**Kick-off memo: six-legged dancing toy robot**

Sales wants a floor toy for children of three and up, to fill the gap between our wind-up walkers and the radio-controlled range. It is a small robot that steps on six legs, twists at the waist and swings its two arms in opposition, with songs and coloured lights. The child switches it on and watches, so there is no remote control.

**Volume and cost.** 200,000 a year. Factory cost is to be €7 without cells, for a shelf price near €30.

**Size and mass.** The shelf box allows a height of 200 mm and a floor plan of 180 by 180 mm. The toy can stop in any pose, so every pose has to fit. Mass is at most 500 g with cells.

**Performance**
- It walks forward and back on a smooth indoor floor at 40 mm/s or more.
- To be seen across a room, the waist turns at least 10° each way and the arms at least 15° each way.
- It runs on three AA cells, 4.5 V.

**Abuse and safety**
- EN 71-1: 110 N pressing down on the head, and 0.34 N m twisting the torso.
- 30 N sideways at a hand.
- A child will hold the torso or force an arm while the toy runs. Nothing may break, and the dance must carry on afterwards without resetting.
- The cells are reached only with a tool, and the screws stay with their cover.

**Our shop.** We are plastic moulders with hand assembly. Our presses take moulds with two slides at most. Line staff change weekly, so no lead may fit a wrong socket.

Please come back with a layout, the parts, the order of assembly and a frank check against this list.

## Design

**What the brief asks of the mechanism**

- Pressing: 110 N on the head may rest on three toes, 110 / 3 = 37 N each if shared evenly.
- Twisting: 0.34 N m between torso and legs.
- Arm: 30 N at a hand 63 mm from the shoulder is 1.9 N m at its root.
- Walking: 40 mm/s. The toy must always stand on three toes, since nothing in it can balance.

**Decisions**

1. **One motor drives everything.** A second motor for the dance would free its timing, but adds a motor, a reducer and another reversing bridge. At €7 that loses. The cost is that walk and dance always run together.

2. **The legs move in two sets of three.** Each set hangs on a three-armed spider that moves round an upright circle of 2.3 mm radius. One set pushes while the other is carried.
   - Toes fixed straight to the spiders would be simplest. They advance 4 × 2.3 = 9.2 mm a turn, and at 142 rpm that is 22 mm/s: too slow.
   - So each spider arm ends in a ball inside a leg, and the leg also hangs from a 22 mm link on an upright swivel. Front and rear toes then travel 16.5 mm and side toes 7.7 mm, 10.6 mm on average. Two steps a turn give 21 mm, or 50 mm/s.
   - The unequal travel makes toes slide. On a smooth floor I accept that.

3. **Two crankshafts keep the spiders level.** They lie 19.5 mm apart. Each spider hangs on a rod at either side of the gearbox, 37.3 mm between the rods' middles, so it can neither pitch nor roll. Every crank carries a 14.2 mm sheave for one spider and, opposite it, a 4.6 mm pin for the other.

4. **Three spur stages of module 0.5.** 35/9 × 32/10 × 35/10 = 43.6:1. The last pinion meshes with both crank gears, so they turn together.
   - The motor is a 130-size brushed one. It gives about 0.7 N mm running and 2.2 N mm stalled. With two thirds passed on, the cranks get 20 and 63 N mm. I estimate the need at 16 on average and 29 at most.
   - Shafts run in greased plastic bores; rolling bearings would not fit the cost.
   - Most meshes pair nylon with acetal. The last pinion and crank gears are both nylon and depend on grease; a life run must show whether one has to change to acetal.

5. **One cam makes waist and arms dance.** The rear crank gear drives a 12:28 crown stage and an upright cam of 3 mm throw, 13 mm behind the waist axis. Its pin moves a slider guided in the torso.
   - Sideways, it turns the waist by asin(3/13) = 13.3° each way.
   - Lengthwise, it rocks two 8.4 mm levers by asin(3/8.4) = 20.9°. One lever points up and one down, so the arms oppose.
   - The slider rocks on a 5 mm post on the waist axis, which keeps the cam's push off the waist bearing.

6. **Held parts slip and return.** A sprung dog clutch under the cam slips at about 30 N mm greased and 75 dry; the dance needs 12. Each arm sits on three sprung ramps that yield at about 21 N mm, 0.33 N at the hand. Stops let a forced arm get at most 35 + 20.9 = 56° from its lever. The ramps run 57° each way, but their tips are flat: beyond about 52° the arm waits for the lever's next swing, then slides home. With a solid lever, 5 N at the hand would put 5 × 63 / 8.4 = 38 N on a 3.2 mm pin.

7. **The cells go in the head.** Low down would be steadier, but the spiders fill the chassis. In the torso the gearbox sweeps a radius of at least 26.6 mm inside a wall at 32.5 mm, leaving less than 6 mm for a 14.3 mm cell. The door has two M2.5 screws with waisted shanks; their threads cannot pass back through its 2.1 mm holes.

8. **Torso, arms and gearbox part left and right.** Shoulders and gear shafts run crosswise, along the mould's pull, so these moulds need no slides. A top and bottom split would need slides for the shoulders. The closing torso halves also trap the chassis rim, which is the waist bearing.

9. **Four sockets, no two alike.** Each has a pitch of its own: 2.5 mm for the supply, 2 mm for the motor, 1.5 mm for the speaker and chest lamp, which share a plug, and 1.25 mm for the floor lamps. Thirteen leads join the electrics. The six for the motor and floor lamps cross from the turning torso to the chassis with slack, gripped by forks on the gearbox.

**How the pieces are made**

- Shells, chassis, gearbox, leg carriers: ABS, injection moulded, walls mostly 1.3 to 1.6 mm, about 1° of draft. The helmet halves need one slide each.
- Spiders, rods, swivels: acetal, moulded, for sliding and strength. Rods need one slide and swivels two.
- Gears, cranks, links, slider: nylon or acetal, moulded. Gates lie clear of running faces.
- Face window, hands, chest lens, light dome: polycarbonate, moulded.
- Crankshafts: 3 mm hexagon steel, sawn and plated; the flats carry the torque.
- Cell contacts: brass, stamped and nickel-plated. Diffuser: die-cut PET film. Springs: coiled wire. Boards: FR4.
- Bought: motor, 28 mm speaker, switch, LEDs, plugs, pins, screws, inserts.

**Assembly and service**

1. Lay crankshafts, gears, cam and motor in the left gearbox half, timing holes to the rear. Close it, then add cranks and rods.
2. Screw the gearbox into the chassis bowl and the spiders under the rods. Slip on the swivels, then fit the bottom plate with its lamps.
3. Close each leg carrier round its ball and knee pin; glue on its shell.
4. Set the slider on its post. Bring up the left torso half with its arm and helmet half.
5. Fit switch, face, battery box and speaker, and plug in the leads. Close the head, then the torso, guiding the right lever's pin through the open chest.
6. Drive the screw behind the chest bezel, snap the bezel in, and fit cells and door.

Changing cells is the only service intended.

**Check against the brief**

- Height 200 mm: met, about 183 mm when the standing legs lift the body highest.
- Floor plan 180 mm square: met. Front and rear legs swing out together, to about 160 mm.
- Mass 500 g: to be weighed. The target is 380 g; if that leaves out the 69 g of cells, the total is 449 g.
- 40 mm/s: 50 mm/s worked out, forward and back alike, as the motor reverses; to be tested both ways, since toe slip varies with the floor.
- Songs and coloured lights: the speaker and seven lamps are drawn. The sound, lamp and motor circuits aren't on the modelled board and have still to be laid out.
- Waist 10°, arms 15°: met, 13.3° and 20.9° before play.
- Three AA cells, 4.5 V: met.
- 110 N on the head: missed on top and on the brow, and the weakest point.
   - Pressed on top, 12 mm behind the waist, the head loads the rear toe most when that stands 54 mm behind the waist and its two partners 35 mm in front: 110 × (12 + 35) / (54 + 35) = 58 N. A spider's ball neck 7.5 mm long and 3.4 mm thick would see 58 N × 7.5 mm / 3.86 mm³ = 113 MPa, and acetal yields at about 70. So the bars reach to 4.4 mm from the ball's middle, and each neck swells from 3.2 mm at the ball to 4.1 mm at the bar: 58 × 4.4 / 6.7 = 38 MPa at its root, and no more than 39 along it. The bar behind it sees about 40. But the lower spider's hub is sunk, and where the rear bar joins it, 13 mm from the spider's middle, the section is only 3.6 mm wide and 5.3 mm high: 58 × 48 / 17 = 164 MPa, far over yield.
   - Pressed on the brow, 40 mm in front of the waist, it puts up to 110 × (40 + 35) / (54 + 35) = 93 N on the front toe, and the root of that bar sees 93 × 46 / 54 = 79 MPa. The hub's corner behind it is shallower and sees 93 × 51 / 38 = 125 MPa. A rung in each swivel catches a spider bar that is forced up, but with level cranks it is 2.9 mm away. A toy pressed in either place could lose a leg, so before release a lower hub that is wider where the rear bar joins it must be worked out for 58 N, and a deeper upper spider that still clears the lower one, with a stouter ball and neck, for 93 N. The model doesn't have them yet.
   - Both presses are to be tested on first mouldings.
- 0.34 N m twist: to be tested. The clutch, while greased, slips except near the ends of the swing. There the cam pin takes 0.34 / 0.01265 = 27 N, and 27 × 1.75 / 6.3 = 7.5 MPa.
- 30 N at a hand: to be tested. The arm's stub sees 1,890 / 112 = 17 MPa.
- Held torso, forced arm: slip and return provided; wear to be tested.
- Cells by tool only, screws captive: met.
- Leads: met. Within one series, a plug with fewer poles might be pushed into a longer socket, so no two of the four sockets share a series or a pitch. The floor lamps' series adds one kind of crimp contact.
- Two slides at most: met.
- €7 at 200,000 a year: not costed; parts, moulds and assembly time must be priced before any mould is ordered. One motor, plain bearings and slide-free torso, arm and gearbox moulds serve it. 44 different mouldings and 53 screws work against it.
- Mould wear: in each torso mould a narrow finger shuts off at only 0.6° of lean, so it must be a replaceable insert, and will need watching.

design.py (build123d, millimetres) builds the pieces and their assembly, and ends with product, the parts list, where each made piece names the folder of its shop programs. Its other words: bodies: what moves as one, the first standing still; joins: how the copies of a body hold; joints: a tree, each at 0 in the pose drawn; loops: pins that close a linkage; couples: gears, screws, belts and cables; cables: drawn only; order: each copy with the way it comes from, and how far; show: about six seconds of the product at work; along: threaded on before the wire is fixed; in_place: wound, tied or threaded where it sits; yearly: how many are made in a year; spec: the ratings, loads, sizes and flows of such a product; lead: screwed in along its way; drives: what moves each axis. Part 1 of 3:

FILE: design.py
"""Six-legged dancing toy robot. It faces -y; its left side is +x. Shells and chassis pieces have their origin on the floor under the waist."""

import functools
import math
from bisect import bisect
from itertools import accumulate

from build123d import *


# ---------------------------------------------------------------- moulding and screws
WALL = 1.6
THIN = 1.3  # wall of small and hidden mouldings
DRAFT = 1
RIB_DRAFT = 0.6
LEDGE_DRAFT = 4  # of round ledges in shells that part through their axis
SHUT_OFF = 3.5  # lean of faces along which a mould's halves shut on each other
CORNER_R, THIN_CORNER_R = WALL / 2, THIN / 2  # inside corners between walls
SCREW_D, SCREW_HEAD, SCREW_HEAD_H = 2.2, 4.2, 1.8
PILOT, CLEAR, WELL = 1.8, 2.4, 4.6  # holes for a screw's thread, shank and head
BOSS, WELL_BOSS = 4.4, 6.8
SEAT = 2.2  # plastic under a screw's head at a seam
SPIGOT, SPIGOT_H = 3.5, 0.7  # each post locates in the boss that faces it
PIN, PIN_RUN, PIN_PRESS, KNURL_D = 2, 2.15, 1.94, 2.1
PC_PILOT = 1.9  # for a screw's thread in polycarbonate
LEAD_IN = 0.3
LEAD_D = 0.9  # wires

# ---------------------------------------------------------------- helmet
# y, bottom, widest line, top, half width, half of the flat top, fullness above and below
HELMET = [
    (-56, 106.5, 136.5, 166, 44, 16, 2.15, 2.0),
    (-42, 106.5, 136.5, 166.5, 44, 15, 2.15, 2.0),
    (-28, 104.5, 136, 168.5, 44, 10, 2.15, 2.05),
    (-14, 103, 135.5, 173.5, 44, 4, 2.15, 2.2),
    (0, 103, 135.5, 178, 44.5, 0, 2.2, 2.4),
    (12, 103, 135.5, 179, 44.5, 0, 2.2, 2.4),
    (24, 103.5, 136, 177, 43, 0, 2.3, 2.6),
    (34, 105, 137, 172, 39.5, 0, 2.5, 2.8),
    (42, 109, 137, 165.5, 34, 0, 2.5, 2.8),
    (48, 115, 137, 158, 26.5, 0, 2.4, 2.6),
    (52, 122, 137, 151, 18, 0, 2.3, 2.4),
]
VISOR = HELMET[0]
FACE_Y, FACE_TILT, FACE_BOW = -48, 10, 900
FACE = Pos(0, FACE_Y, VISOR[2]) * Rot(90 + FACE_TILT, 0, 0)  # z points out of the face
RIM, RIM_EDGE_R = 3.3, 1.2  # width of the visor's rim, and its rounded edge
LIP_DEPTH, FLANGE_T = 2.6, 1.2  # the window's and the light box's flanges lie behind the lip
STACK_DEPTH = LIP_DEPTH + 2 * FLANGE_T
HEAD_Z, COLLAR_R = 105.5, 34.2
BACK_Y, DOOR_Y = 34.6, 50
PANEL, PANEL_RISE = (27, -38, 19), 0.4  # half width, front, back
CROWN_Y, CROWN_R, CROWN_RISE = 2, 16, 0.9
CROWN_SLOT, CROWN_SLOT_ANGLE = (21, 3.2), -42
TAB = (3.5, -44.5, -38, 171)  # half width, front, back, top
HELMET_POSTS = [(-27, 154), (-15, 114.5), (27, 166)]
EAR_Y, EAR_Z, EAR_R, EAR_SEAT, EAR_FACE = 6, 133, 19.6, 35, 11.5
EAR_NOTCH = (6, 3.5)
EAR_CHAMFER = 0.6  # on a ring's foot, clear of the pocket's round corner
CAP_R, CAP_SEAT, CAP_TOP, CAP_SLANT = 14.3, 9.5, 17, 35
CAP_LEAD = (0.7, 1.7)  # width and height of the lead-in that is sunk in the ring
FIN = [(4, 16), (17.5, 30.5, 1), (22, 31, 1), (27.5, 26.5, 1), (19, 4)]  # y, z from the ear's centre
FIN_RECESS = [(13.5, 17), (18, 22.5), (21, 20.5), (18, 12.5)]
FIN_X = (6.5, 10)
SPEAKER_Y, SPEAKER_Z, SPEAKER_RIB = 12.5, 171.4, 8
BAFFLE = (-2, 28, 1.5)  # front, back and top of the deck that shuts the cone in with the grille
SPEAKER_D = 28  # outside diameter
SPEAKER_H = 5  # depth over all
SPEAKER_RIM = 2  # width of the gasket on the rim
SPEAKER_RIM_H = 0.6  # gasket thickness
SPEAKER_TRAY = 2.6  # basket depth, rim to floor
SPEAKER_FLOOR = 22  # diameter of the basket's floor
SPEAKER_CUP = 13.5  # magnet cup diameter
SPEAKER_VENT = 2.2  # vents in the floor
GRILLE, GRILLE_SLIT = [(19.6, 28), (22.4, 24), (25.2, 18)], 1.4  # y and length of each slit

# ---------------------------------------------------------------- face and boards
EYE_X, EYE_Y, EYE_D, LINE, EYE_GAP = 20.3, 6.5, 20.4, 2.1, 1.8
SMILE_Y, SMILE_R, SMILE_ANGLE = -6.3, 10.6, 60
WINDOW_FRONT, WINDOW_T, MASK_T, DIFFUSER_T = 0.7, 1.3, 1.2, 0.25
MASK_DEPTH = WINDOW_FRONT + WINDOW_T
MASK_INSET = RIM + 1.7
LIGHT_BOX_DEPTH, BOARD_DEPTH, BOARD_Y = 14.5, 17, -1.5
BOARD, BOARD_T, BOARD_HOLE_X = (60, 34), 1.2, 26
# on the board: a wide-angle lamp behind the centre of each ring and of the smile, so every slot is as far from its lamp
FACE_LEDS, FACE_LED_D = [(-EYE_X, EYE_Y - BOARD_Y), (EYE_X, EYE_Y - BOARD_Y), (0, SMILE_Y - BOARD_Y)], 4.8
LED_PITCH, LED_HOLE = 2.54, 0.9
# headers, PicoBlade by Molex and the others by JST: pitch, hole, width beyond the pins, depth before and behind them, height, height with the plug
JST = {"XH": (2.5, 1, 4.9, 3.4, 2.35, 7, 9.8), "PH": (2, 0.75, 3.9, 2.8, 1.7, 6, 8), "ZH": (1.5, 0.73, 3, 2.2, 1.3, 4.5, 5.6), "PicoBlade": (1.25, 0.5, 3, 2.05, 1.15, 4.2, 5)}
SOCKETS = {"supply": (-21, "XH", 2), "motor": (-11.5, "PH", 2), "torso": (-0.5, "ZH", 4), "floor": (19, "PicoBlade", 4)}  # one of each series, so that no plug fits a wrong socket
SOCKET_FRONT = -15.6  # their fronts stand in one line

# ---------------------------------------------------------------- battery box, for three IEC LR6 (AA) cells
CELL_D, CELL_L, CELL_PITCH = 14.3, 50.3, 15.1
BAY_Z, BAY_Y, BAY_HALF = 138, BACK_Y - WALL - 0.45, 28
BAY_DEPTH, BULKHEAD_T = 15, 1.5
CELL_Y = BAY_Y - BAY_DEPTH + 7.5
TRAY, CRADLE_Y = (BAY_HALF + THIN + 0.25, 1.5 * CELL_PITCH + THIN + 0.2), SPEAKER_Y + SPEAKER_RIB  # half width and height of its outside; the ribs that hold it
PLATE_T, PLATE_W, PLATE_H, TAG = 0.5, 11, 12.5, (3.2, 4.2)
TAG_HOLE, TAG_HOLE_Y = 1, -2.6
BARB, BARB_Y = 0.15, (1, 2.6)  # on both edges of a plate; they bite into its groove
CONTACT_SPRING_D, CONTACT_SPRING_WIRE = 4.5, 0.45
CONTACT_SPRING_L = 2 * (BAY_HALF - PLATE_T) - CELL_L
DOOR_SCREW_X, DOOR_SEAT, DOOR_WEB, DOOR_WELL, DOOR_RIB_X = 32.5, 6, 1.5, 5.4, 12
DOOR_SCREW, DOOR_WAIST, DOOR_HOLE = (2.5, 10, 3.7), 1.8, 2.1  # M2.5, its length and that of its thread, which cannot pass back through the door's hole
INSERT_D, INSERT_L = 3.5, 4  # brass heat-set insert M2.5

# ---------------------------------------------------------------- torso
RING_R, RING_Z, RING_TOP = 38.5, 61, 70.5
TORSO_R = (35.8, 34.1, 34.2)  # at the ring, at the chest, at the top
CHEST_Z, TORSO_TOP = 88, HEAD_Z - 0.03
NECK_R, NECK_FLANGE_R = 24.9, 27.3
NECK_HOOKS = [(-30, -17.2), (10.6, 22)]  # from y to y: the helmet's hooks under the torso's ceiling
JOURNAL_R, JOURNAL_Z, WAIST_PLAY = 36.5, (62.9, 64.6), 0.35  # the chassis rim that the waist rests on
SIDE_PANEL, SIDE_PANEL_RISE = 12, 0.6
SHOULDER_Y, SHOULDER_Z, SHOULDER_X = 2, 98.5, 46
SHOULDER_SEAT_R = 11.8
STUB_D, HUB_X, STUB_HOLLOW, STUB_CORE, STUB_RIBS = 11, (23.2, 35.2), 15.2, 6.8, (100, 165, 260, 335)
ARM_STOP, ARM_STOPS = (8.7, 2.6, 8), (-25, 35)  # radius, width and half angle of the lug on a drum; the arm's angles at its stops, raised and lowered
TORSO_POSTS = [(-13, 101.7), (26.5, 101.7), (31.5, 73)]
TIE, TIE_DECK, TIE_EAR, TIE_BOSS = (-28.7, 74.6), (-25.1, 69.8), 3, 8  # y, z of the screw behind the bezel that shuts the waist ring, and of its deck's lower edge
BEZEL = [(24, 72, 2), (25, 83.5, 2.5), (7.5, 99, 2.5)]  # x, z, corner radius of the left half
BEZEL_FRONT, BEZEL_BOW, BEZEL_BACK = -37, 70, -19.3
CATCH_Y, CATCH_Z, CATCH_W, CATCH_BARB = (-24.3, -16.5, -14), 78, 5, 1  # root, barb and tip of the bezel's two snap arms
GEARBOX_SWEEP = 26.6  # radius that the bezel keeps clear as the waist turns
LENS = [(13, 75.5, 0.6), (13, 88.5, 0.6), (6.5, 95, 0.6)]
LENS_Y, LENS_SEAT, LENS_FLANGE_T, PRISM, PRISM_H = -35, -32.6, 1.1, 3.1, 0.7
CHEST_LED = (-28.6, 85)
SWITCH_Z, SWITCH_Y, SWITCH, SWITCH_LEVER, SWITCH_TRAVEL = 83.5, 30.5, (12.7, 6.9, 8), (4, 3, 4), 4
SWITCH_BACK = SWITCH_Y + SWITCH[2] + 0.2 + WALL

# ---------------------------------------------------------------- arms, about the shoulder axis in the plane of their seam
DRUM_R, DRUM_IN, DRUM_OUT, DRUM_FACE_R = 12.3, 10.5, 8.7, 8.3
FOREARM_DROP, FOREARM_RISE = 15, 10.5
FOREARM = Rot(-FOREARM_RISE, 0, 0) * Pos(0, 0, -FOREARM_DROP) * Rot(90, 0, 0)  # z runs toward the hand
FOREARM_HEEL, FOREARM_FLARE, FOREARM_END = (7.4, 11.9), 16, (12.6, 39)  # radius and distance
CUFF, WRIST, WRIST_R = 39.8, 46, 11.7
ELBOW_D, ELBOW_AT, ARM_WALL = 13.5, 16, 1.4
HAND_R, HAND_H, HAND_FLANGE_R, HAND_FLANGE = 10.3, 10.5, 11, (43.2, 44.5)
HAND_FLAT = 10.5  # on the flange, where the stub of the gate stands
BARREL_D, BARREL_R, BARREL_STEP, BARREL_TIP, MUZZLE_D = 5.8, 6.3, 58.2, 61.5, 4.8
ARM_POSTS = [tuple((FOREARM * Pos(0, 0, 27)).position)[1:], (6, 5.5)]
LEVER_X, LEVER_L, LEVER_T, LEVER_PIN, LEVER_HUB_L = 18.9, 8.4, 2.5, 3.2, 4.1
LOBES, LOBE_RISE, LEVER_NOSE = 3, 2.4, 8.3
DETENT_SPRING_D, DETENT_SPRING_WIRE, DETENT_SPRING_X, DETENT_SPRING_L = 5.8, 0.6, 1.9, 7.1  # in the lever's hub
FORK_X = (16, 18.5)
SLIDER_Z, SLIDER_T, SPINE_Y, SPINE_W, GUIDE_Y = 95, 2.3, (-16, 26), 10, (-12, 21.3)

# ---------------------------------------------------------------- gearbox
MODULE, BACKLASH, MESH_PLAY = 0.5, 0.06, 0.02
# shift, addendum and dedendum in modules: long teeth keep each mesh over 1.2 when play and moulding open it by 0.15
PINION, WHEEL, CROWN_PINION = (0.5, 1.35, 1), (-0.5, 0.8, 1.55), (0, 1.1, 1.25)
ROOT_RELIEF = 0.04  # a pinion's flanks lean in under the base circle, to pass the wheel's tips
MOTOR_TEETH, PINION_TEETH, FIRST_TEETH, SECOND_TEETH, CRANK_TEETH, DANCE_TEETH, CROWN_TEETH = 9, 10, 35, 32, 35, 12, 28


def sin(angle):
    return math.sin(math.radians(angle))


def cos(angle):
    return math.cos(math.radians(angle))


def tan(angle):
    return math.tan(math.radians(angle))


def bearing(a, b):
    """The direction from a to b in their plane."""
    return math.degrees(math.atan2(b[1] - a[1], b[0] - a[0]))


def centres(teeth, other):
    return MODULE * (teeth + other) / 2 + MESH_PLAY


def above(shaft, y, distance):
    return y, shaft[1] + math.sqrt(distance**2 - (y - shaft[0]) ** 2)


CRANK_Z, THROW = 57.5, 2.3
CRANK_SPREAD = 30  # at this angle one pinion meshes with both crank gears while their pins are in step
CRANK_Y = centres(PINION_TEETH, CRANK_TEETH) * cos(CRANK_SPREAD)
CAM_Y, CAM_THROW = 13, 3
CRANKS = [(-CRANK_Y, CRANK_Z), (CRANK_Y, CRANK_Z)]  # y, z of the shafts
SECOND = above(CRANKS[0], 0, centres(PINION_TEETH, CRANK_TEETH))
FIRST = above(SECOND, -5, centres(PINION_TEETH, SECOND_TEETH))
MOTOR = above(FIRST, FIRST[0], centres(MOTOR_TEETH, FIRST_TEETH))
DANCE = above(CRANKS[1], CAM_Y, centres(CRANK_TEETH, CRANK_TEETH))
CASE_IN, CASE_WALL, CASE_TOP, CASE_BOSS_X = 10.8, 1.5, 91.5, 15.1
CASE = [(-20, 47.5, 9.5), (20, 47.5, 9.5), (20, 63, 3), (23.2, 68, 3), (23.2, 81.5, 3), (20.6, 85, 2), (20.6, CASE_TOP, 1), (-15.5, CASE_TOP, 1), (-15.5, 66, 2), (-20, 62, 3)]
CASE_EARS = [(-19.6, 69.4, 0), (24.6, 88.5, 180), (21.9, 50.6, 150), (-21.9, 50.6, 30)]  # y, z, way to the wall
LUG_X, LUG_Y, LUG_Z, LUG_T = 5.2, 29.4, 65, 2.1
GUSSET, GUSSET_T = [(15, 55), (21.5, 56), (LUG_Y + 1.2, LUG_Z - 1), (LUG_Y + 1.2, LUG_Z + 1), (15, LUG_Z + 1)], 1.8  # under each lug, at the seam
COMB, FRONT_COMB, COMB_X = (16, 84), (-14.3, 70.3), (13.4, 17.6)  # y, z of the forks that grip the leads; x of the first lead and of their tips
MOTOR_X, MOTOR_D, MOTOR_FLATS, MOTOR_L, MOTOR_BOSS, MOTOR_TAG = -5.7, 20.1, 15.1, 25, 6.1, 6.6
MOTOR_KNURL = (2.4, 5.4)  # on the motor's shaft, under the pinion, from the can's face
GEAR_W, FINAL_X, FIRST_X, SECOND_X = 2.3, 8.2, -10.5, -7.7
SHAFT_L, SHAFT_KNURL, SHAFT_RUN, HEX_AF, HEX_L = 28, (4.5, 8.5), 2.1, 3, 29
CRANK_JOURNAL, SHEAVE, CRANK_PIN, CRANK_PLAY = 6.4, 14.2, 4.6, 0.12  # each crank has an eccentric sheave and, half a turn from it, a pin
SHEAVE_PLAY = 0.3  # of a side rod on its nylon sheaves, which swell in damp air
ROD_X, OUTER_ROD_X, ROD_W = 17, 20.3, 3
SHEAVE_X, CRANK_PIN_END = (CASE_BOSS_X + 0.15, OUTER_ROD_X - ROD_W / 2 - 0.15), OUTER_ROD_X + ROD_W / 2 + 0.15
SHEAVE_FLAT = SHEAVE / 2 - 0.5  # it holds grease, and the stub of the gate
SHEAVE_POCKET = (-THROW - 1.6, 7, 1.6)  # centre, diameter and floor of the pocket that cores a sheave
CROWN_Z, CROWN_DEPTH = DANCE[1] + 3.7, 1.2  # root and height of the crown wheel's teeth
CROWN_FACE, CROWN_HUB_D, CROWN_H, STEADY_Z = (6.7, 7.9), 11, 8.2, (84.9, 86.4)
CLUTCH_T, DOGS, DOG_RAMP = 1.6, 4, 30
CLUTCH = (4, 2.4, 0.5)  # pitch radius, width and height of its dogs: they slip at 30 N mm greased and 75 dry; the dance needs 12, and the motor gives 130
CAM_Z, CAM_T, CAM_JOURNAL, CAM_STEM, CAM_PIN = CASE_TOP + CASE_WALL + 0.1, 1.3, 11.4, 4.4, 4
CAM_KEYS = (3.25, 1.5)  # radius and width of the four keys on which the clutch disc slides
CLUTCH_SPRING_D, CLUTCH_SPRING_WIRE = 8.2, 0.7
CLUTCH_SPRING_L = CAM_Z - CROWN_Z - CROWN_H - CLUTCH_T
WAIST_POST = 5  # on the waist axis: the slider rocks on it, so the cam's push does not reach the chassis rim

# ---------------------------------------------------------------- chassis
LEGS = 6
BOWL_R, BOWL_LOW_R, BOWL_LOW_Z, SHELF_Z, SHELF_T, HIP_GAP = 34, 26.6, 43.5, 56.8, 3.2, 15.6
BOWL_WALL = 2.2  # its rim bridges the hips when the toy is pressed down
SCALLOP_R, SCALLOP_AT, SCALLOP_D, SCALLOP_DEPTH = 30.6, -53, 4.6, 0.9
POST_R, POST_Z, SOCKET_TOP = 24.5, 27, 30
FLOOR_Z, FLOOR_R, FLOOR_RING_R, DOME_Z = 21.5, 26.5, 20.6, 17.5
DOME = [(19, 16.3), (15, 13.2), (10.5, 11), (5, 9.6)]  # radius, height of its rings of facets
DOME_FACETS, DOME_SCREW_R = 16, 12.8
LAMP_Z, LAMP_R, LAMP_LED_R, LAMP_PAD_R, LAMP_PAD_AT = 19.2, 17.5, 6, 14.6, 242
LAMP_PAD_PITCH, LAMP_PAD_HOLE = 2, 0.75
HIP_R, HIP_PIN_OUT, HIP_Z, PIVOT_D, PIVOT_L = 31, 1, 51.5, 2.8, 2.1
SWIVEL_W, SWIVEL_GAP, SWIVEL_Z, SWIVEL_FLOAT = 14, 9.6, (26.2, SHELF_Z - 0.1), 0.3
SWIVEL_RELIEF = 0.8  # chamfer on the inner edges of a swivel's window, where a spider's screw boss comes by
LINK_L, LINK_EYE, LINK_W = 22, 5.6, 5
BALL_R, BALL_Z, BALL_D, BALL_NECK = 61, 38.8, 5, 3.1
BAR_W, BAR_Z, SUNK_Z, SUNK_R = 4, (35.8, 42), (26.3, 31.6), 13
HUB_Z, HUB_R, HUB_RIB, KEEL = (36.9, 43.2), 15, 3.4, (33, 46)  # the upper spider's hub; corner radius and ribs of both hubs; foot and end of the keel under each bar
STOP_Z, STOP_T = BAR_Z[1] + THROW + 0.6, 2.4  # a rung in each swivel takes the spider's bar when the toy is pressed down
FOOT_X, FOOT_Y, FOOT_D = 16.2, (5.6, 12.6), 4.6  # screws between a spider and its side rod
OUTER_FOOT = (24 * cos(30), 24 * sin(30))  # and its outer rod, across the gearbox

# ---------------------------------------------------------------- legs: x outward from the shell's back edge, z up from its top
LEG_RIDGE = [(-2, 5.3), (8.4, 4.8), (14, 3.8), (19.3, -0.8), (22, -8.5), (22.8, -22), (21.5, -35), (19, -45), (14.5, -53), (11, -58)]
LEG_FLANK = [(-2, 0.2), (8.4, -0.3), (12, -1.2), (15.7, -4.6), (18, -10.5), (19, -22), (17.8, -35), (15.5, -44.5), (11.5, -52), (8, -57)]
LEG_HALF, LEG_EDGE_R = 12.5, 2
LEG_WIDTH = [(7, 12, 2), (-12, 12.3, 2.5), (-36, 11, 5.5), (-47, 9.6, 6.5), (-60, 7.2, 7)]  # z, half width at the back, lean of the sides
LEG_SIDE = [(0, -1.2, 2.5), (8.4, -0.7), (8.4, 9), (30, 9), (30, -50.3), (11.3, -51.5), (8.5, -53.6, 3), (3, -53, 4), (0, -38)]
LEG_WALL, LEG_GROOVE_DEPTH = 1.6, 0.7
LEG_GROOVE = [(-3, -36.4), (11, -36.2), (25, -33.6), (25, -38.1), (-3, -37.7)]  # round the shin; it widens across the front
SHIELD, SHIELD_RIM, SHIELD_RISE = [(6.8, -6.5, 1.2), (6.5, -18.5, 2), (1.7, -29, 0.8)], 2.1, 0.5
CHEVRONS, CHEVRON, CHEVRON_DEPTH = (-44.6, -49.2), (5, 4.4, 1.3), 0.5  # tips; half width, rise, width of the line
KNEE, ANKLE, TOE, TOE_R = (12, -3.5), (15, -18), (6.6, -50.5), 5.5  # ANKLE is the spider's ball
CARRIER_W, CARRIER_FRONT, CARRIER_SCREW, KNEE_PIN_L = 5.3, 13, (7.5, -34), 8
PEG_D, PEG_Y, PEG_Z, PEG_L = 2.8, 2.9, (-26.5, -41), 2.7

X, Y, Z = Vector(1, 0, 0), Vector(0, 1, 0), Vector(0, 0, 1)
CUT, KEEP = Mode.SUBTRACT, Mode.INTERSECT


# ================================================================ shared features
def outline(plane, corners, grow=0):
    """A closed polygon on the plane; a third number rounds that corner."""
    with BuildSketch(plane) as sketch:
        Polygon(*[c[:2] for c in corners], align=None)
        for corner in corners:
            if len(corner) > 2:
                fillet(sketch.vertices().sort_by_distance((*corner[:2], 0))[0], corner[2])
        if grow:
            offset(amount=grow, kind=Kind.INTERSECTION)
    return sketch.sketch


def both_sides(half):
    return [*half, *[(-c[0], *c[1:]) for c in half[::-1]]]


def post(at, way, length, d, draft=RIB_DRAFT):
    """A round peg or hole that is d across where it starts and narrows along way (widens, if the draft is negative)."""
    plane = Plane(at, z_dir=way)
    return Solid.make_cone(d / 2, d / 2 - length * tan(draft), length, plane) if draft else Solid.make_cylinder(d / 2, length, plane)


def peg(at, way, length, d):
    """A straight pin with a lead-in at its tip."""
    return post(at, way, length - LEAD_IN, d, 0) + post(Vector(at) + way * (length - LEAD_IN), way, LEAD_IN, d, 45)


def lead_in(at, way, d, depth=LEAD_IN):
    """The chamfer at the mouth of a hole of diameter d that runs along way."""
    return post(Vector(at) - way * 0.3, way, depth + 0.4, d + 2 * depth + 0.6, 45)


def dogs(radius, d, high, grow=0):
    """A ring of flat cones under the plane z = 0; grown, they are the dimples that take them."""
    return [post((radius * cos(a), radius * sin(a), 0), -Z, high + grow, d + 4 * grow, 90 - DOG_RAMP) for a in range(0, 360, 360 // DOGS)]


def block(xs, ys, zs, way=Z, draft=0):
    """A box between the given limits that narrows along way."""
    low, high = [Vector(*(pick(v) for v in (xs, ys, zs))) for pick in (min, max)]
    box = Solid.make_box(*(high - low), Plane(low))
    if not draft:
        return box
    foot = box.faces().sort_by(Axis((0, 0, 0), way))[0]
    return Solid.extrude_taper(-foot, way * abs((high - low).dot(way)), draft)


def rib(xs, ys, zs, lead=LEAD_IN):
    """A rib that stands out from the wall of a half shell toward its seam, with a lead-in at its tip."""
    solid = block(xs, ys, zs, -X, RIB_DRAFT)
    return solid.chamfer(lead, None, solid.faces().sort_by(Axis.X)[0].edges())


def prism(sketch, way, depth, draft=0):
    """The sketch drawn along way, narrowing by the draft."""
    face = sketch.face()
    face = face if face.normal_at().dot(way) > 0 else -face
    return Solid.extrude_taper(face, way * depth, draft) if draft else Solid.extrude(face, way * depth)


def seam_boss(y, z, length, screwed):
    """Stands on a seam at x = 0 and grows toward the wall: it takes a screw's head, or its thread."""
    return post((0, y, z), X, length, WELL_BOSS if screwed else BOSS, -RIB_DRAFT)


def seam_spigot(y, z):
    return post((0.1, y, z), -X, SPIGOT_H + 0.1, SPIGOT, 5)


def seam_holes(y, z, screwed, depth):
    if screwed:
        return [post((SEAT, y, z), X, depth, WELL, -RIB_DRAFT), post((-1, y, z), X, SEAT + 2, CLEAR, 0), post((-1, y, z), X, SPIGOT_H + 1.1, SPIGOT + 0.2, 0)]
    return [post((-1, y, z), X, depth + 1, PILOT)]


def left_side():
    return block((0, 100), (-100, 100), (-100, 200))


# ================================================================ head
def quadrant(half, flat, high, fullness, steps=8):
    """Evenly spaced points from the widest line over the top, to 2 past the seam; the top falls away from the seam, for draft."""
    fine = [Vector(flat + (half - flat) * abs(cos(a / 2)) ** (2 / fullness), high * sin(a / 2) ** (2 / fullness)) for a in range(181)] + [Vector(-2, high)]
    fine = [Vector(p.X, p.Y * (1 - tan(2.2) * p.X / abs(high))) for p in fine]
    run = [0, *accumulate((b - a).length for a, b in zip(fine, fine[1:]))]
    spots = [(bisect(run, s := run[-1] * k / steps) - 1, s) for k in range(steps)]
    return [*(fine[i] + (fine[i + 1] - fine[i]) * ((s - run[i]) / (run[i + 1] - run[i])) for i, s in spots), fine[-1]]


def half_section(row):
    _, bottom, mid, top, half, flat, over, under = row
    return quadrant(half, flat, bottom - mid, under)[::-1] + quadrant(half, flat, top - mid, over)[1:]


def helmet_rows(inset):
    rows = []
    for k, row in enumerate(HELMET):
        a, b = HELMET[max(k - 1, 0)], HELMET[min(k + 1, len(HELMET) - 1)]
        step = [inset * math.hypot(1, (q - p) / (b[0] - a[0])) for p, q in zip(a, b)]
        rows.append((row[0], row[1] + step[1], row[2], row[3] - step[3], row[4] - step[4], *row[5:]))
    return rows


def oval(row, inset, plane):
    """A whole section of the helmet, drawn in by inset, about its widest line."""
    half = half_section((row[0], row[1] + inset, row[2], row[3] - inset, row[4] - inset, *row[5:]))[1:-1]
    points = [(0, row[1] + inset - row[2]), *[(p.X, p.Y) for p in half], (0, row[3] - inset - row[2]), *[(-p.X, p.Y) for p in half[::-1]]]
    return Face(Wire([Edge.make_spline([plane.from_local_coords(p) for p in points], periodic=True, parameters=list(range(len(points) + 1)))]))


def row_at(y):
    a, b = next((a, b) for a, b in zip(HELMET, HELMET[1:]) if a[0] <= y <= b[0])
    return tuple(p + (q - p) * (y - a[0]) / (b[0] - a[0]) for p, q in zip(a, b))


def across(y, z=0):
    """The upright plane at y, with x to the robot's left and its own y upward."""
    return Plane((0, y, z), x_dir=X, z_dir=-Y)


@functools.cache
def helmet_skin(inset):
    wires = []
    for row in helmet_rows(inset):
        points = [Vector(p.X, row[0], row[2] + p.Y) for p in half_section(row)]
        wires.append(Wire([Edge.make_spline(points, parameters=list(range(len(points)))), Edge.make_line(points[-1], points[0])]))
    return Solid.make_loft(wires)


@functools.cache
def helmet_body(inset):
    """The left half of the helmet as one solid, drawn in by inset: 0 is its outside, WALL the room in it."""
    share = inset / WALL
    with BuildPart() as body:
        add(Rot(0, 0, 180) * post((0, 0, HEAD_Z - 5), Z, 22, 2 * (COLLAR_R - inset), 0))
        bounds = block((-1, 60), (-70, BACK_Y - inset), (HEAD_Z + inset, 190), X, RIB_DRAFT)
        if inset == WALL:  # rounded where the collar stands on the floor
            add(bounds, mode=KEEP)
            fillet(body.faces().sort_by(Axis.Z)[0].edges().sort_by(Axis.X)[-1], CORNER_R)
        add(helmet_skin(inset))
        add(bounds, mode=KEEP)
        if inset:
            add(FACE * block((-3, 45), (-60, 60), (-LIP_DEPTH * share, 30), -X, RIB_DRAFT), mode=CUT)
        else:
            add(FACE * post((0, -70, -FACE_BOW), Y, 140, 2 * FACE_BOW, 0), mode=KEEP)
            fillet(body.faces().sort_by(Axis.Y)[0].edges().sort_by(Axis.X)[-1], RIM_EDGE_R)
        pocket = post((EAR_SEAT - inset, EAR_Y, EAR_Z), X, 20, 2 * (EAR_R + 0.2 + inset), -DRAFT)
        add(pocket.fillet(CORNER_R + inset, pocket.faces().sort_by(Axis.X)[0].edges()), mode=CUT)
        half, top = EAR_NOTCH[0] / 2 + inset, EAR_Z + EAR_R + EAR_NOTCH[1] + inset
        add(block((EAR_SEAT - inset, 50), (EAR_Y - half - 0.3, EAR_Y + half + 0.3), (EAR_Z, top + 0.3), -X, DRAFT), mode=CUT)
    return body.part


def helmet_room():
    """Rounded where the wall meets the visor's lip, the back wall and the ear's pocket."""
    room = helmet_body(WALL).solid()
    wall = room.faces().sort_by_distance((44, FACE_Y / 2, EAR_Z))[0]
    return room.fillet(CORNER_R, [edge for edge in wall.edges() if edge.length > 40 and edge.center().X > EAR_SEAT])


def back_opening(grow, start, length):
    back = row_at(BACK_Y - WALL)
    return Solid.extrude(oval(back, WALL + 1.6 - grow, across(start, back[2])), Y * length)


def helmet_openings(grow=0):
    """Face, back, neck and grille: all are open toward the seam."""
    h, roof = GRILLE_SLIT / 2, Plane.XY.offset(SPEAKER_Z + BAFFLE[2] + 0.05)
    slits = [prism(outline(roof, [(-2, y - h - 0.15), (w / 2, y - h, h - 0.1), (w / 2, y + h, h - 0.1), (-2, y + h + 0.15)]), Z, 12) for y, w in GRILLE]
    return [
        FACE * Solid.extrude(oval(VISOR, RIM - grow, Plane.XY.offset(-LIP_DEPTH - 0.5)), Z * 40),
        back_opening(grow, BACK_Y - WALL - 0.5, 40),
        post((0, 0, HEAD_Z + WALL + 0.8), -Z, 40, 2 * (NECK_R - WALL + grow), 0),
        *slits,
    ]


def neck_hooks():
    """The closed head hangs by these in the torso's opening"""
    under = TORSO_TOP - WALL - 0.12
    profile = [(NECK_R - WALL - 0.5, HEAD_Z + 1), (NECK_R - WALL - 0.5, under - 1.9), (NECK_FLANGE_R, under - 1.6), (NECK_FLANGE_R, under - 0.6), (NECK_FLANGE_R - 0.4, under - 0.15), (NECK_R, under), (NECK_R, HEAD_Z + 1)]
    ring = Rot(0, 0, 180) * Solid.revolve(outline(Plane.XZ, profile).face(), 360, Axis.Z)
    pad = block((-0.5, 3.5), (-NECK_R - 1.2, 2 - NECK_R), (under - 2, under - 1), X, RIB_DRAFT)  # flat, for the gate
    return [pad, *[ring & block((start, 30), ys, (95, 110), X, RIB_DRAFT) for start, ys in zip((-1, 11), NECK_HOOKS)]]


def crown_slot(angle):
    with BuildSketch(Plane.XY.offset(170)) as slot:
        with Locations((0, CROWN_Y)):
            SlotOverall(*CROWN_SLOT, rotation=angle)
    return slot.sketch


def helmet_half(screwed):
    half, front, back = PANEL
    with BuildPart() as helmet:
        add(helmet_body(0))
        # raised panel, slotted crown disc and brow tab
        add(helmet_skin(-PANEL_RISE) & prism(outline(Plane.XY.offset(163), [(-1, front), (half, front + 1, 2), (half + 1, back - 1, 12), (-1, back)]), Z, 20))
        add(helmet_skin(-CROWN_RISE) & post((0, CROWN_Y, 172), Z, 12, 2 * CROWN_R, 0))
        add(prism(crown_slot(-CROWN_SLOT_ANGLE if screwed else CROWN_SLOT_ANGLE), Z, 15) - helmet_skin(0.25), mode=CUT)
        add(prism(outline(Plane.YZ.offset(-1), [(TAB[1], 165), (TAB[2], 165), (TAB[2], TAB[3], 0.8), (TAB[1], TAB[3], 0.8)]), X, TAB[0] + 1, 2))
        add(helmet_room(), mode=CUT)
        add(neck_hooks())
        add(helmet_openings(), mode=CUT)
        # inside: posts, stops for the face, a cradle for the battery box, baffle and forks for the speaker
        inside = [seam_boss(y, z, 45, screwed) for y, z in HELMET_POSTS]
        inside += [FACE * rib((37.9, 46), (y - 0.8, y + 0.8), (-STACK_DEPTH, -STACK_DEPTH - 6)) for y in (-9, 9)]
        inside += [FACE * rib((6, 40), (s * 26, s * 34), (-STACK_DEPTH + 0.1, -STACK_DEPTH - 1.7)) for s in (-1, 1)]
        inside += [rib((TRAY[0] + 0.05, 44), (24, BAY_Y - BULKHEAD_T + 0.03), (BAY_Z + z - 0.8, BAY_Z + z + 0.8), 0.5) for z in (-12, 12)]
        inside += [rib((17, 34), (CRADLE_Y - 0.8, CRADLE_Y + 0.8), (BAY_Z + s * (TRAY[1] - 0.25), BAY_Z + s * 40)) for s in (-1, 1)]
        inside += [block((-0.5, 30), BAFFLE[:2], (SPEAKER_Z - 0.4, SPEAKER_Z + BAFFLE[2]), -X, RIB_DRAFT)]
        inside += [block((-0.4, 24), (y, y + s * 1.8), (SPEAKER_Z, 181), -X, RIB_DRAFT) for y, s in zip(BAFFLE, (1, -1))]
        inside += [rib((9.4, 30), (SPEAKER_Y + y - 0.8, SPEAKER_Y + y + 0.8), (SPEAKER_Z - 3, SPEAKER_Z + 1)) for y in (-SPEAKER_RIB, SPEAKER_RIB)]
        add([piece & helmet_body(WALL / 2) for piece in inside])
        add(post((0, SPEAKER_Y, SPEAKER_Z + 0.05), -Z, SPEAKER_RIM_H + 0.6, SPEAKER_D + 0.1, 0), mode=CUT)
        add(post((0, SPEAKER_Y, SPEAKER_Z - 0.5), Z, BAFFLE[2] + 0.55, SPEAKER_D - 2 * SPEAKER_RIM, 0), mode=CUT)
        add(left_side(), mode=KEEP)
        if not screwed:
            add([seam_spigot(y, z) for y, z in HELMET_POSTS])
        add([hole for y, z in HELMET_POSTS for hole in seam_holes(y, z, screwed, 50 if screwed else 9)], mode=CUT)
        add(post((EAR_SEAT - 3, EAR_Y, EAR_Z), X, 4, CLEAR, 0), mode=CUT)
        if screwed:
            mirror(about=Plane.YZ, mode=Mode.REPLACE)
    return helmet.part


def make_helmet_left():
    return helmet_half(False)


def make_helmet_right():
    return helmet_half(True)


def fin_body():
    return prism(outline(Plane.YZ.offset(FIN_X[0]), FIN), X, FIN_X[1] - FIN_X[0], 4) - post((0, 0, 0), X, 20, 2 * EAR_R - 2, 0)


def under_fin():
    """The room between the fin and the ring's foot; it widens toward the foot."""
    return prism(outline(Plane.YZ.offset(FIN_X[0]), FIN), -X, FIN_X[0], -SHUT_OFF)


def ear_ring(finned):
    """x points out of the head from the floor of the ear's pocket."""
    with BuildPart() as ring:
        profile = [(EAR_R, 0), (EAR_R - 0.3, EAR_FACE, 1.8), (CAP_R + 0.35, EAR_FACE), (CAP_R + 0.3, CAP_SEAT), (BOSS / 2 + 0.3, CAP_SEAT), (BOSS / 2 + 0.3, CAP_SEAT - THIN)]
        revolve(outline(Plane.YX, profile + [(CAP_R + 1.6, CAP_SEAT - THIN), (CAP_R + 1.7, EAR_FACE - THIN), (EAR_R - 1.7, EAR_FACE - THIN), (EAR_R - 1.4, 0)]), Axis.X)
        if finned:
            band = post((0, 0, 0), X, EAR_FACE, 2 * EAR_R, -RIB_DRAFT) - post((0, 0, 0), X, EAR_FACE, 2 * EAR_R - 2, 0)  # drafted the other way under the fin
            add([prism(outline(Plane.YZ, FIN), X, EAR_FACE - 2) & band, under_fin() & band])
            add(fin_body() - Pos(-EAR_SEAT, -EAR_Y, -EAR_Z) * helmet_skin(-PANEL_RISE))
            extrude(outline(Plane.YZ.offset(FIN_X[1]), FIN_RECESS), -1.2, mode=CUT)
        revolve(outline(Plane.YX, [(EAR_R - EAR_CHAMFER, 0), (EAR_R + 1, 0), (EAR_R + 1, EAR_CHAMFER + 1)]), Axis.X, mode=CUT)
        add(block((0, 1.4), (-2.8, 2.8), (EAR_R - 1, EAR_R + 2.5)))  # key in the helmet's notch
        add(block((0, 2), (-2.5, 2.5), (-EAR_R + 1, -EAR_R - 2)))
    return ring.part


def make_ear_ring():
    return ear_ring(False)


def make_finned_ear_ring():
    return ear_ring(True)


def cap_dome(inset):
    with BuildSketch(Plane.YX) as profile:
        with BuildLine():
            edge = Polyline((0, CAP_TOP - inset), (0, CAP_SEAT - inset), (CAP_R - inset, CAP_SEAT - inset), (CAP_R - inset - 0.1, EAR_FACE + 0.4 - inset / 2))
            TangentArc(edge @ 0, edge @ 1, tangent=(1, 0))
        make_face()
    return Solid.revolve(profile.sketch.face(), 360, Axis.X)


def make_ear_cap():
    with BuildPart() as cap:
        add(cap_dome(0))
        chamfer(cap.faces().sort_by(Axis.X)[0].edges(), *CAP_LEAD, reference=cap.faces().sort_by(Axis.X)[0])
        for shift, length in ((4.5, 13), (7.5, 9)):  # two slanting grooves
            add(Rot(-CAP_SLANT, 0, 0) * block((CAP_SEAT, 20), (shift - 0.6, shift + 0.6), (-length / 2, length / 2)) - cap_dome(0.5), mode=CUT)
        add(cap_dome(WALL), mode=CUT)
        add(post((0, 0, 0), X, CAP_TOP - 1, BOSS, -RIB_DRAFT))
        add(post((0, 0, 0), X, CAP_TOP - 3, PILOT), mode=CUT)
    return cap.part


def face_oval(inset, depth):
    return oval(VISOR, inset, Plane.XY.offset(-depth))


def make_face_window():
    with BuildPart() as window:
        extrude(face_oval(WALL + 0.5, LIP_DEPTH), FLANGE_T, dir=-Z)
        loft([face_oval(RIM + 0.15, LIP_DEPTH), face_oval(RIM + 0.3, WINDOW_FRONT + 0.7), face_oval(RIM + 1.4, WINDOW_FRONT)], ruled=True)
        extrude(face_oval(MASK_INSET - 0.15, MASK_DEPTH), 5, dir=-Z, mode=CUT)
        foot = VISOR[1] - VISOR[2] + MASK_INSET
        add(block((-2, 2), (foot - 0.6, foot + 1), (-STACK_DEPTH, -MASK_DEPTH), Z, DRAFT), mode=CUT)  # room for the stub of the mask's gate
    return window.part


def make_face_mask():
    """A stencil: the light comes through two split rings and a smile."""
    with BuildPart() as mask:
        extrude(face_oval(MASK_INSET, 0), MASK_T, dir=-Z)
        with BuildSketch():
            with Locations((-EYE_X, EYE_Y), (EYE_X, EYE_Y)):
                Circle(EYE_D / 2)
                Circle(EYE_D / 2 - LINE, mode=CUT)
                Rectangle(EYE_D + 1, EYE_GAP, mode=CUT)
        extrude(amount=-MASK_T, mode=CUT)
        with BuildSketch():
            with Locations((0, SMILE_Y)):
                Circle(SMILE_R)
                Circle(SMILE_R - LINE, mode=CUT)
            with Locations((0, SMILE_Y - SMILE_R * cos(SMILE_ANGLE))):
                Rectangle(3 * SMILE_R, SMILE_R, align=(Align.CENTER, Align.MAX), mode=KEEP)
        extrude(amount=-MASK_T, mode=CUT)
    return mask.part


def make_diffuser():
    with BuildPart() as diffuser:
        extrude(face_oval(MASK_INSET, 0), DIFFUSER_T, dir=Z)
    return diffuser.part


def light_box_body(inset):
    front = MASK_DEPTH + MASK_T + DIFFUSER_T
    sections = [face_oval(MASK_INSET + inset + (-0.1 if inset else 0.1), front - inset), face_oval(MASK_INSET + inset, STACK_DEPTH), face_oval(MASK_INSET + inset * 1.25 + 7, LIGHT_BOX_DEPTH - inset)]
    body = Solid.make_loft([s.outer_wire() for s in sections], ruled=True)
    return body.fillet(THIN_CORNER_R + THIN - inset, body.faces().sort_by(Axis.Z)[0].edges())


def make_light_box():
    """White, so that it throws back on the film what misses the slots."""
    with BuildPart() as box:
        add(light_box_body(0))
        extrude(face_oval(WALL + 0.5, STACK_DEPTH), FLANGE_T, dir=Z)
        fillet(box.faces().filter_by(Axis.Z).sort_by(Axis.Z)[1].inner_wires()[0].edges(), THIN_CORNER_R)
        add(light_box_body(THIN), mode=CUT)
        for side in (-1, 1):
            add(post((side * BOARD_HOLE_X, BOARD_Y, -BOARD_DEPTH), Z, 3, BOSS + 0.6, -DRAFT))
            add(post((side * BOARD_HOLE_X, BOARD_Y, -LIGHT_BOX_DEPTH + 0.5), Z, 4, BOSS + 0.6, DRAFT))
            add(post((side * BOARD_HOLE_X, BOARD_Y, -BOARD_DEPTH), Z, 6.3, PILOT), mode=CUT)
        add([post((x, BOARD_Y + y, -BOARD_DEPTH), Z, 6, FACE_LED_D + 2, -DRAFT) for x, y in FACE_LEDS], mode=CUT)
    return box.part


def socket_at(name):
    """The middle of a header's row of pins, on the board."""
    x, series, _ = SOCKETS[name]
    return x, SOCKET_FRONT + JST[series][3]


def socket_pins(name):
    (x, y), (_, series, poles) = socket_at(name), SOCKETS[name]
    return [(x + JST[series][0] * (k - (poles - 1) / 2), y) for k in range(poles)]


def make_main_board():
    with BuildPart() as board:
        with BuildSketch():
            RectangleRounded(*BOARD, 2)
            with Locations((-BOARD_HOLE_X, 0), (BOARD_HOLE_X, 0)):
                Circle(CLEAR / 2, mode=CUT)
            with Locations(*FACE_LEDS), GridLocations(LED_PITCH, 0, 2, 1):
                Circle(LED_HOLE / 2, mode=CUT)
            for name, (_, series, _) in SOCKETS.items():
                with Locations(*socket_pins(name)):
                    Circle(JST[series][1] / 2, mode=CUT)
        extrude(amount=BOARD_T)
    return board.part


def bay_body(inset):
    """The tray of the battery box; inset 0 is its outside, THIN the room for the cells."""
    w, h, r = TRAY[0] - inset, TRAY[1] - inset, 3.5 - inset
    tray = prism(outline(across(BAY_Y, BAY_Z), both_sides([(w, -h, r), (w, h, r)])), -Y, BAY_DEPTH + THIN - inset, DRAFT)
    return tray.fillet(THIN_CORNER_R + THIN - inset, tray.faces().sort_by(Axis.Y)[0].edges())


# side, height of the middle and length of each contact plate
PLATES = {"bridge": [(1, BAY_Z + CELL_PITCH / 2, CELL_PITCH + PLATE_W), (-1, BAY_Z - CELL_PITCH / 2, CELL_PITCH + PLATE_W)], "end": [(-1, BAY_Z + CELL_PITCH, PLATE_W), (1, BAY_Z - CELL_PITCH, PLATE_W)]}


def make_battery_box():
    back, floor = row_at(BAY_Y), BAY_Y - BAY_DEPTH
    with BuildPart() as box:
        extrude(oval(back, WALL + 0.6, across(BAY_Y, back[2])), BULKHEAD_T, dir=-Y)
        add(block((-30, 30), (0, 50), (HEAD_Z, HEAD_Z + WALL + 0.6)), mode=CUT)  # clears the helmet's floor
        add(bay_body(0))
        fillet(box.faces().filter_by(Axis.Y).sort_by(Axis.Y)[1].inner_wires()[0].edges(), THIN_CORNER_R)
        add([post((side * DOOR_SCREW_X, BAY_Y, BAY_Z), -Y, INSERT_L + 0.8, 2 * INSERT_D) for side in (-1, 1)])
        add(bay_body(THIN), mode=CUT)
        for z in (-CELL_PITCH / 2, CELL_PITCH / 2):  # low ribs between the cells
            add(block((-20, 20), (floor, floor + 3), (BAY_Z + z - 0.6, BAY_Z + z + 0.6), Y, DRAFT))
            fillet(box.edges(Select.LAST).filter_by(Axis.X).group_by(Axis.Y)[0], THIN_CORNER_R)
        for kind, plates in PLATES.items():
            for side, z, length in plates:
                for end in (-1, 1):  # each edge of a plate slides down a grooved rib, which is lower than a cell's pip
                    edge = z + end * length / 2
                    add(block((side * (BAY_HALF - 1.3), side * (BAY_HALF + 0.8)), (floor, floor + PLATE_H - 2), (edge - end * 0.9, edge + end * 1.2), Y, RIB_DRAFT))
                add(block((side * (BAY_HALF - PLATE_T), side * BAY_HALF), (floor, floor + 3), (z - length / 2 + 0.04, z + length / 2 - 0.04)), mode=CUT)
                add(block((side * (BAY_HALF - PLATE_T - 0.15), side * (BAY_HALF + 0.15)), (floor + 3, BAY_Y), (z - length / 2 - 0.15, z + length / 2 + 0.15), -Y, RIB_DRAFT), mode=CUT)
                if kind == "end":
                    add(block((side * (BAY_HALF - 1.3), side * BAY_HALF), (floor - 3, floor + 0.01), (z - TAG[0] / 2 - 0.3, z + TAG[0] / 2 + 0.3)), mode=CUT)
        add([post((side * DOOR_SCREW_X, BAY_Y, BAY_Z), -Y, INSERT_L + 1.2, INSERT_D, 0) for side in (-1, 1)], mode=CUT)
    return box.part


def plate_corners(length, tag):
    """A contact plate in the flat: x along the bay's end wall, y up from its floor."""
    tail = [(-TAG[0] / 2, 0), (-TAG[0] / 2, -TAG[1], 0.5), (TAG[0] / 2, -TAG[1], 0.5), (TAG[0] / 2, 0)] if tag else []
    half = length / 2
    return [*tail, *both_sides([(half, 0, 0.8), (half, BARB_Y[0]), (half + BARB, BARB_Y[1]), (half, BARB_Y[1] + BARB), (half, PLATE_H, 0.8)])]


def make_bridge_contact():
    with BuildPart() as plate:
        extrude(outline(Plane.XY, plate_corners(CELL_PITCH + PLATE_W, False)), PLATE_T)
    return plate.part


def make_end_contact():
    with BuildPart() as plate:
        extrude(outline(Plane.XY, plate_corners(PLATE_W, True)), PLATE_T)
        add(post((0, TAG_HOLE_Y, 0), Z, PLATE_T, TAG_HOLE, 0), mode=CUT)
    return plate.part


def coil(outer, wire, length):
    with BuildPart() as spring:
        with BuildSketch():
            Circle(outer / 2)
            Circle(outer / 2 - wire, mode=CUT)
        extrude(amount=length)
    return spring.part


def make_contact_spring():
    return coil(CONTACT_SPRING_D, CONTACT_SPRING_WIRE, CONTACT_SPRING_L)


@functools.cache
def door_body(inset):
    rows = helmet_rows(inset)[-6:]
    skin = Solid.make_loft([oval(row, 0, across(row[0], row[2])).outer_wire() for row in rows])
    return skin & block((-60, 60), (BACK_Y + 0.1 - inset, DOOR_Y - inset), (90, 190))


def door_web(side):
    """A rib that keeps the cells in; its ends centre the door in the opening."""
    return block((side * (DOOR_RIB_X - THIN / 2), side * (DOOR_RIB_X + THIN / 2)), (CELL_Y + CELL_D / 2 + 0.5, DOOR_Y - 1), (100, 175), -Y, RIB_DRAFT)


def door_pockets():
    """The room in the door, between and beside its ribs, rounded along their roots."""
    pockets = (door_body(WALL) - [door_web(side) for side in (-1, 1)]).solids()
    roots = [[edge for face in pocket.faces() if face.bounding_box().size.X < 1 for edge in face.edges() if edge.center().Y > BACK_Y] for pocket in pockets]
    return [pocket.fillet(THIN_CORNER_R, edges) for pocket, edges in zip(pockets, roots)]

def make_battery_door():
    """Its screws draw the battery box and the door against the two faces of the helmet's back wall."""
    inner, spigot = door_body(WALL / 2), back_opening(-0.12, BACK_Y - 1.4, 2.4)
    with BuildPart() as door:
        add(door_body(0))
        add(door_pockets(), mode=CUT)
        for side in (-1, 1):
            at = Vector(side * DOOR_SCREW_X, BAY_Y, BAY_Z)
            add([post(at, Y, 3, DOOR_WELL + 2.2, -RIB_DRAFT), post(at + Y * 2.5, Y, 16, DOOR_WELL + 2.3, -RIB_DRAFT) & inner])
            # a pad that bears on the helmet, over a lug that enters its opening
            pad = block((side * (DOOR_SCREW_X + 2.5), side * 38.4), (BACK_Y - 39.4 * tan(RIB_DRAFT) + 0.02, BACK_Y + 1.6), (BAY_Z - 2, BAY_Z + 2), -Y, RIB_DRAFT)
            add([pad, block((side * (DOOR_SCREW_X + 2.5), side * 38), (BAY_Y, BACK_Y), (BAY_Z - 1.5, BAY_Z + 1.5)) & spigot])
            add([post(at + Y * DOOR_SEAT, Y, 20, DOOR_WELL, -RIB_DRAFT), post(at, Y, DOOR_SEAT - DOOR_WEB, DOOR_SCREW[0] + 0.8), post(at, Y, DOOR_SEAT + 1, DOOR_HOLE, 0)], mode=CUT)
            add([door_web(side) & spigot, door_web(side) & block((-20, 20), (BAY_Y - 1, BACK_Y), (BAY_Z - 19, BAY_Z + 19))])
    return door.part


# ================================================================ torso
@functools.cache
def torso_body(inset):
    """The torso as one solid, drawn in by inset."""
    ring, low = RING_R - inset, RING_Z + inset - 5.6 * tan(LEDGE_DRAFT)
    neck, top = NECK_R + 0.15 + 0.4 * (WALL - inset), TORSO_TOP - inset
    roof = [(neck, top), (neck, top + 20), (0, top + 20)] if inset > 0 else [(NECK_R, top), (0, top)]
    with BuildPart() as body:
        with BuildSketch(Plane.XZ):
            with BuildLine():
                foot = Polyline((0, low), (ring - 6, low), (ring - 0.4, RING_Z + inset), (ring, RING_Z + inset + 0.4), (ring, RING_TOP - inset - 0.9), (ring - 0.7, RING_TOP - inset - 0.2), (TORSO_R[0] - inset, RING_TOP - inset))
                side = ThreePointArc(foot @ 1, (TORSO_R[1] - inset, CHEST_Z), (TORSO_R[2] - inset, TORSO_TOP - inset - 0.7))
                Polyline(side @ 1, *roof, foot @ 0)
            make_face()
        revolve(axis=Axis.Z)
        w, h = SWITCH[0] / 2 + 0.2 + WALL - inset, SWITCH[1] / 2 + 0.2 + WALL - inset
        add(block((-0.5, w), (SWITCH_Y - 2, SWITCH_BACK - inset), (SWITCH_Z - h, SWITCH_Z + h), X, DRAFT))  # housing of the switch
        if inset >= 0:  # round seat of the shoulder, flat under the helmet
            seat = post((HUB_X[1] - inset, SHOULDER_Y, SHOULDER_Z), -X, 14, 2 * (SHOULDER_SEAT_R - inset), -DRAFT)
            add(seat & block((20, 40), (-20, 20), (70, TORSO_TOP - 0.45 * bool(inset) - inset + 0.05), X, RIB_DRAFT))
    return body.part


def bezel_outline(y, grow=0):
    return outline(across(y), [(0, BEZEL[0][1] - 0.3), *both_sides(BEZEL)], grow)


def torso_openings():
    """Waist, chest and switch: all are open toward the seam."""
    return [
        post((0, 0, RING_Z + WALL + 0.5), -Z, WALL + 1, 2 * (BOWL_R + WAIST_PLAY), 0),
        prism(bezel_outline(BEZEL_BACK + 0.1, 0.15), -Y, 50),
        block((-0.5, (SWITCH_LEVER[0] + SWITCH_TRAVEL + 1) / 2), (SWITCH_Y + SWITCH[2] - 1, SWITCH_BACK + 0.3), (SWITCH_Z - 2, SWITCH_Z + 2), X, SHUT_OFF),
    ]


def thrust_face(r):
    """Height of the face on which the torso rests on the chassis."""
    return JOURNAL_Z[1] + (JOURNAL_R - r) * tan(LEDGE_DRAFT)


def open_well():
    """The lowest screw lies so near the back that its well is a groove."""
    y, z = TORSO_POSTS[-1]
    with BuildSketch(Plane.YZ.offset(SEAT)) as groove:
        SlotCenterPoint((y + 5, z), (y, z), WELL + 0.1)
    return prism(groove.sketch, X, 25, -RIB_DRAFT)


def stop_arc(x, angles, grow=0):
    """An arc under the shoulder axis, as wide as an arm's lug, in the plane at x."""
    radius, width, half = ARM_STOP
    with BuildSketch(Plane.YZ.offset(x)) as sketch:
        SlotArc(Edge.make_circle(radius, Plane.XY, angles[0] - half + 270, angles[1] + half + 270), width + 2 * grow)
    return sketch.sketch


def stop_slot(grow=0.15):
    return Pos(0, SHOULDER_Y, SHOULDER_Z) * prism(stop_arc(HUB_X[1] - 2.6, ARM_STOPS, grow), X, 30)


def tie_shadow(start):
    """Beyond the tie screw's boss the chest opening is clear, for the driver and for the mould"""
    return block((start, 40), (TIE[0] - 2.7, TIE[0] + 2.7), (BEZEL[0][1] - 0.4, TIE[1] + 2.7), X, -RIB_DRAFT)


def tie_boss(threaded):
    """Stands on a deck inside the front of the waist ring, and takes the screw's thread or its head"""
    (y, z), length, d = TIE, TIE_BOSS if threaded else TIE_EAR, BOSS + 0.6
    with BuildSketch(Plane.YZ) as boss:
        with Locations(TIE):
            Circle(d / 2)
            Rectangle(d, z - TIE_DECK[1] - 1, align=(Align.CENTER, Align.MAX))
    return prism(boss.sketch, X, length, -RIB_DRAFT)


def torso_half(screwed):
    with BuildPart() as torso:
        add(torso_body(0))
        add(torso_body(-SIDE_PANEL_RISE) & block((25, 40), (-SIDE_PANEL, SIDE_PANEL + SHOULDER_Y), (RING_TOP + 0.9, TORSO_TOP - 1.5), X, 5))
        add(torso_body(WALL), mode=CUT)
        # the rib that rides on the chassis rim
        inner, outer = BOWL_R + WAIST_PLAY, RING_R - 1
        revolve(outline(Plane.XZ, [(inner, thrust_face(inner)), (outer, thrust_face(outer)), (outer, thrust_face(outer) + 1.7), (inner, thrust_face(inner) + 1.2)]), Axis.Z)
        add(post((HUB_X[0], SHOULDER_Y, SHOULDER_Z), X, HUB_X[1] - HUB_X[0] - 0.5, STUB_D + 2.8, -DRAFT) & block((20, 40), (-20, 20), (70, TORSO_TOP + 0.05), X, RIB_DRAFT))
        # inside: posts, guides for the slider, key for the head, stops for the switch and the bezel, deck of the tie screw
        inside = [seam_boss(y, z, 36, screwed) for y, z in TORSO_POSTS]
        inside += [block((0, 34), (y - 1, y + 1), (SLIDER_Z - 1.9, SLIDER_Z + high), -X, RIB_DRAFT) for y, high in zip(GUIDE_Y, (6.5, 4))]
        inside += [rib((23.5, 34), (NECK_HOOKS[1][0] - 1.3, NECK_HOOKS[1][0] + 0.2), (TORSO_TOP - 4, TORSO_TOP - 0.9))]
        inside += [rib((5.6, 20), (SWITCH_Y - 1.5, SWITCH_Y + 0.05), (SWITCH_Z - 5, SWITCH_Z + 5))]
        inside += [block((BEZEL[0][0], 34), (CATCH_Y[1] - 1.8, CATCH_Y[1]), (CATCH_Z - CATCH_W / 2, CATCH_Z + CATCH_W / 2), -X, RIB_DRAFT) - prism(bezel_outline(0, 0.05), -Y, 30)]
        inside += [block((23, 34), (BEZEL_BACK, BEZEL_BACK + 1.8), (BEZEL[1][1] - 1.3, BEZEL[1][1] + 1), -X, RIB_DRAFT)]
        inside += [block((9, 34), (BEZEL_BACK - 0.1, GUIDE_Y[0]), (SLIDER_Z - 0.8, SLIDER_Z + 0.9), -X, RIB_DRAFT)]
        inside += [block((0, 30), (-40, TIE_DECK[0]), (TIE_DECK[1] - 0.3, BEZEL[0][1] + 0.5), -X, RIB_DRAFT)]
        add([piece & torso_body(WALL / 2) for piece in inside])
        add(torso_openings(), mode=CUT)
        add(tie_boss(screwed))
        add(tie_shadow(TIE_BOSS if screwed else TIE_EAR), mode=CUT)
        for y in GUIDE_Y:
            add(block((-1, SPINE_W / 2 + 0.15), (y - 2, y + 2), (SLIDER_Z - 0.15, SLIDER_Z + SLIDER_T + 0.2), X, RIB_DRAFT), mode=CUT)
            add(block((-0.1, 1.2), (y - 2, y + 2), (SLIDER_Z - 0.7, SLIDER_Z + SLIDER_T + 0.7), X, 25), mode=CUT)  # lead-in
        add([post((HUB_X[1], SHOULDER_Y, SHOULDER_Z), -X, 13, STUB_D + 0.3), lead_in((HUB_X[1], SHOULDER_Y, SHOULDER_Z), -X, STUB_D + 0.3), stop_slot()], mode=CUT)
        add(left_side(), mode=KEEP)
        if screwed:
            add(open_well(), mode=CUT)
            add(seam_spigot(*TIE))
        else:
            add([seam_spigot(y, z) for y, z in TORSO_POSTS])
        add([hole for y, z in TORSO_POSTS for hole in seam_holes(y, z, screwed, 40 if screwed else 8)], mode=CUT)
        add(seam_holes(*TIE, False, TIE_BOSS + 1) if screwed else seam_holes(*TIE, True, 1)[1:], mode=CUT)
        if not screwed:
            mirror(about=Plane.YZ, mode=Mode.REPLACE)
    return torso.part


def make_torso_left():
    return torso_half(True)


def make_torso_right():
    return torso_half(False)


def bezel_bow(depth):
    return Rot(0, 0, 90) * post((BEZEL_FRONT + BEZEL_BOW, 0, 60), Z, 50, 2 * (BEZEL_BOW - depth), 0)


def lens_outline(y, grow=0):
    return outline(across(y), both_sides(LENS), grow)


def gearbox_sweep():
    return post((0, 0, RING_Z), Z, 50, 2 * GEARBOX_SWEEP, 0)


BEZEL_LEAN = 90 - bearing(*BEZEL[:2])
CATCH_WALLS = [Pos(side * (BEZEL[0][0] + (CATCH_Z - BEZEL[0][1]) * tan(BEZEL_LEAN)), 0, CATCH_Z) * Rot(0, 90 + side * (BEZEL_LEAN - 90), 0) for side in (1, -1)]  # x points out of each side


def bezel_reliefs():
    """A notch for the tie screw's bosses, and the windows in which the two snap arms stand"""
    notch = block((-TIE_EAR - 3.3, TIE_BOSS + 1.2), (TIE[0] - 3, BEZEL_BACK + 1), (RING_TOP - 0.7, TIE[1] + 0.2), -Y, SHUT_OFF)
    return [notch, *[wall * block((-3, 3), (CATCH_Y[0], CATCH_Y[2]), (-CATCH_W / 2 - 1.8, CATCH_W / 2 + 1.8), -Y, SHUT_OFF) for wall in CATCH_WALLS]]
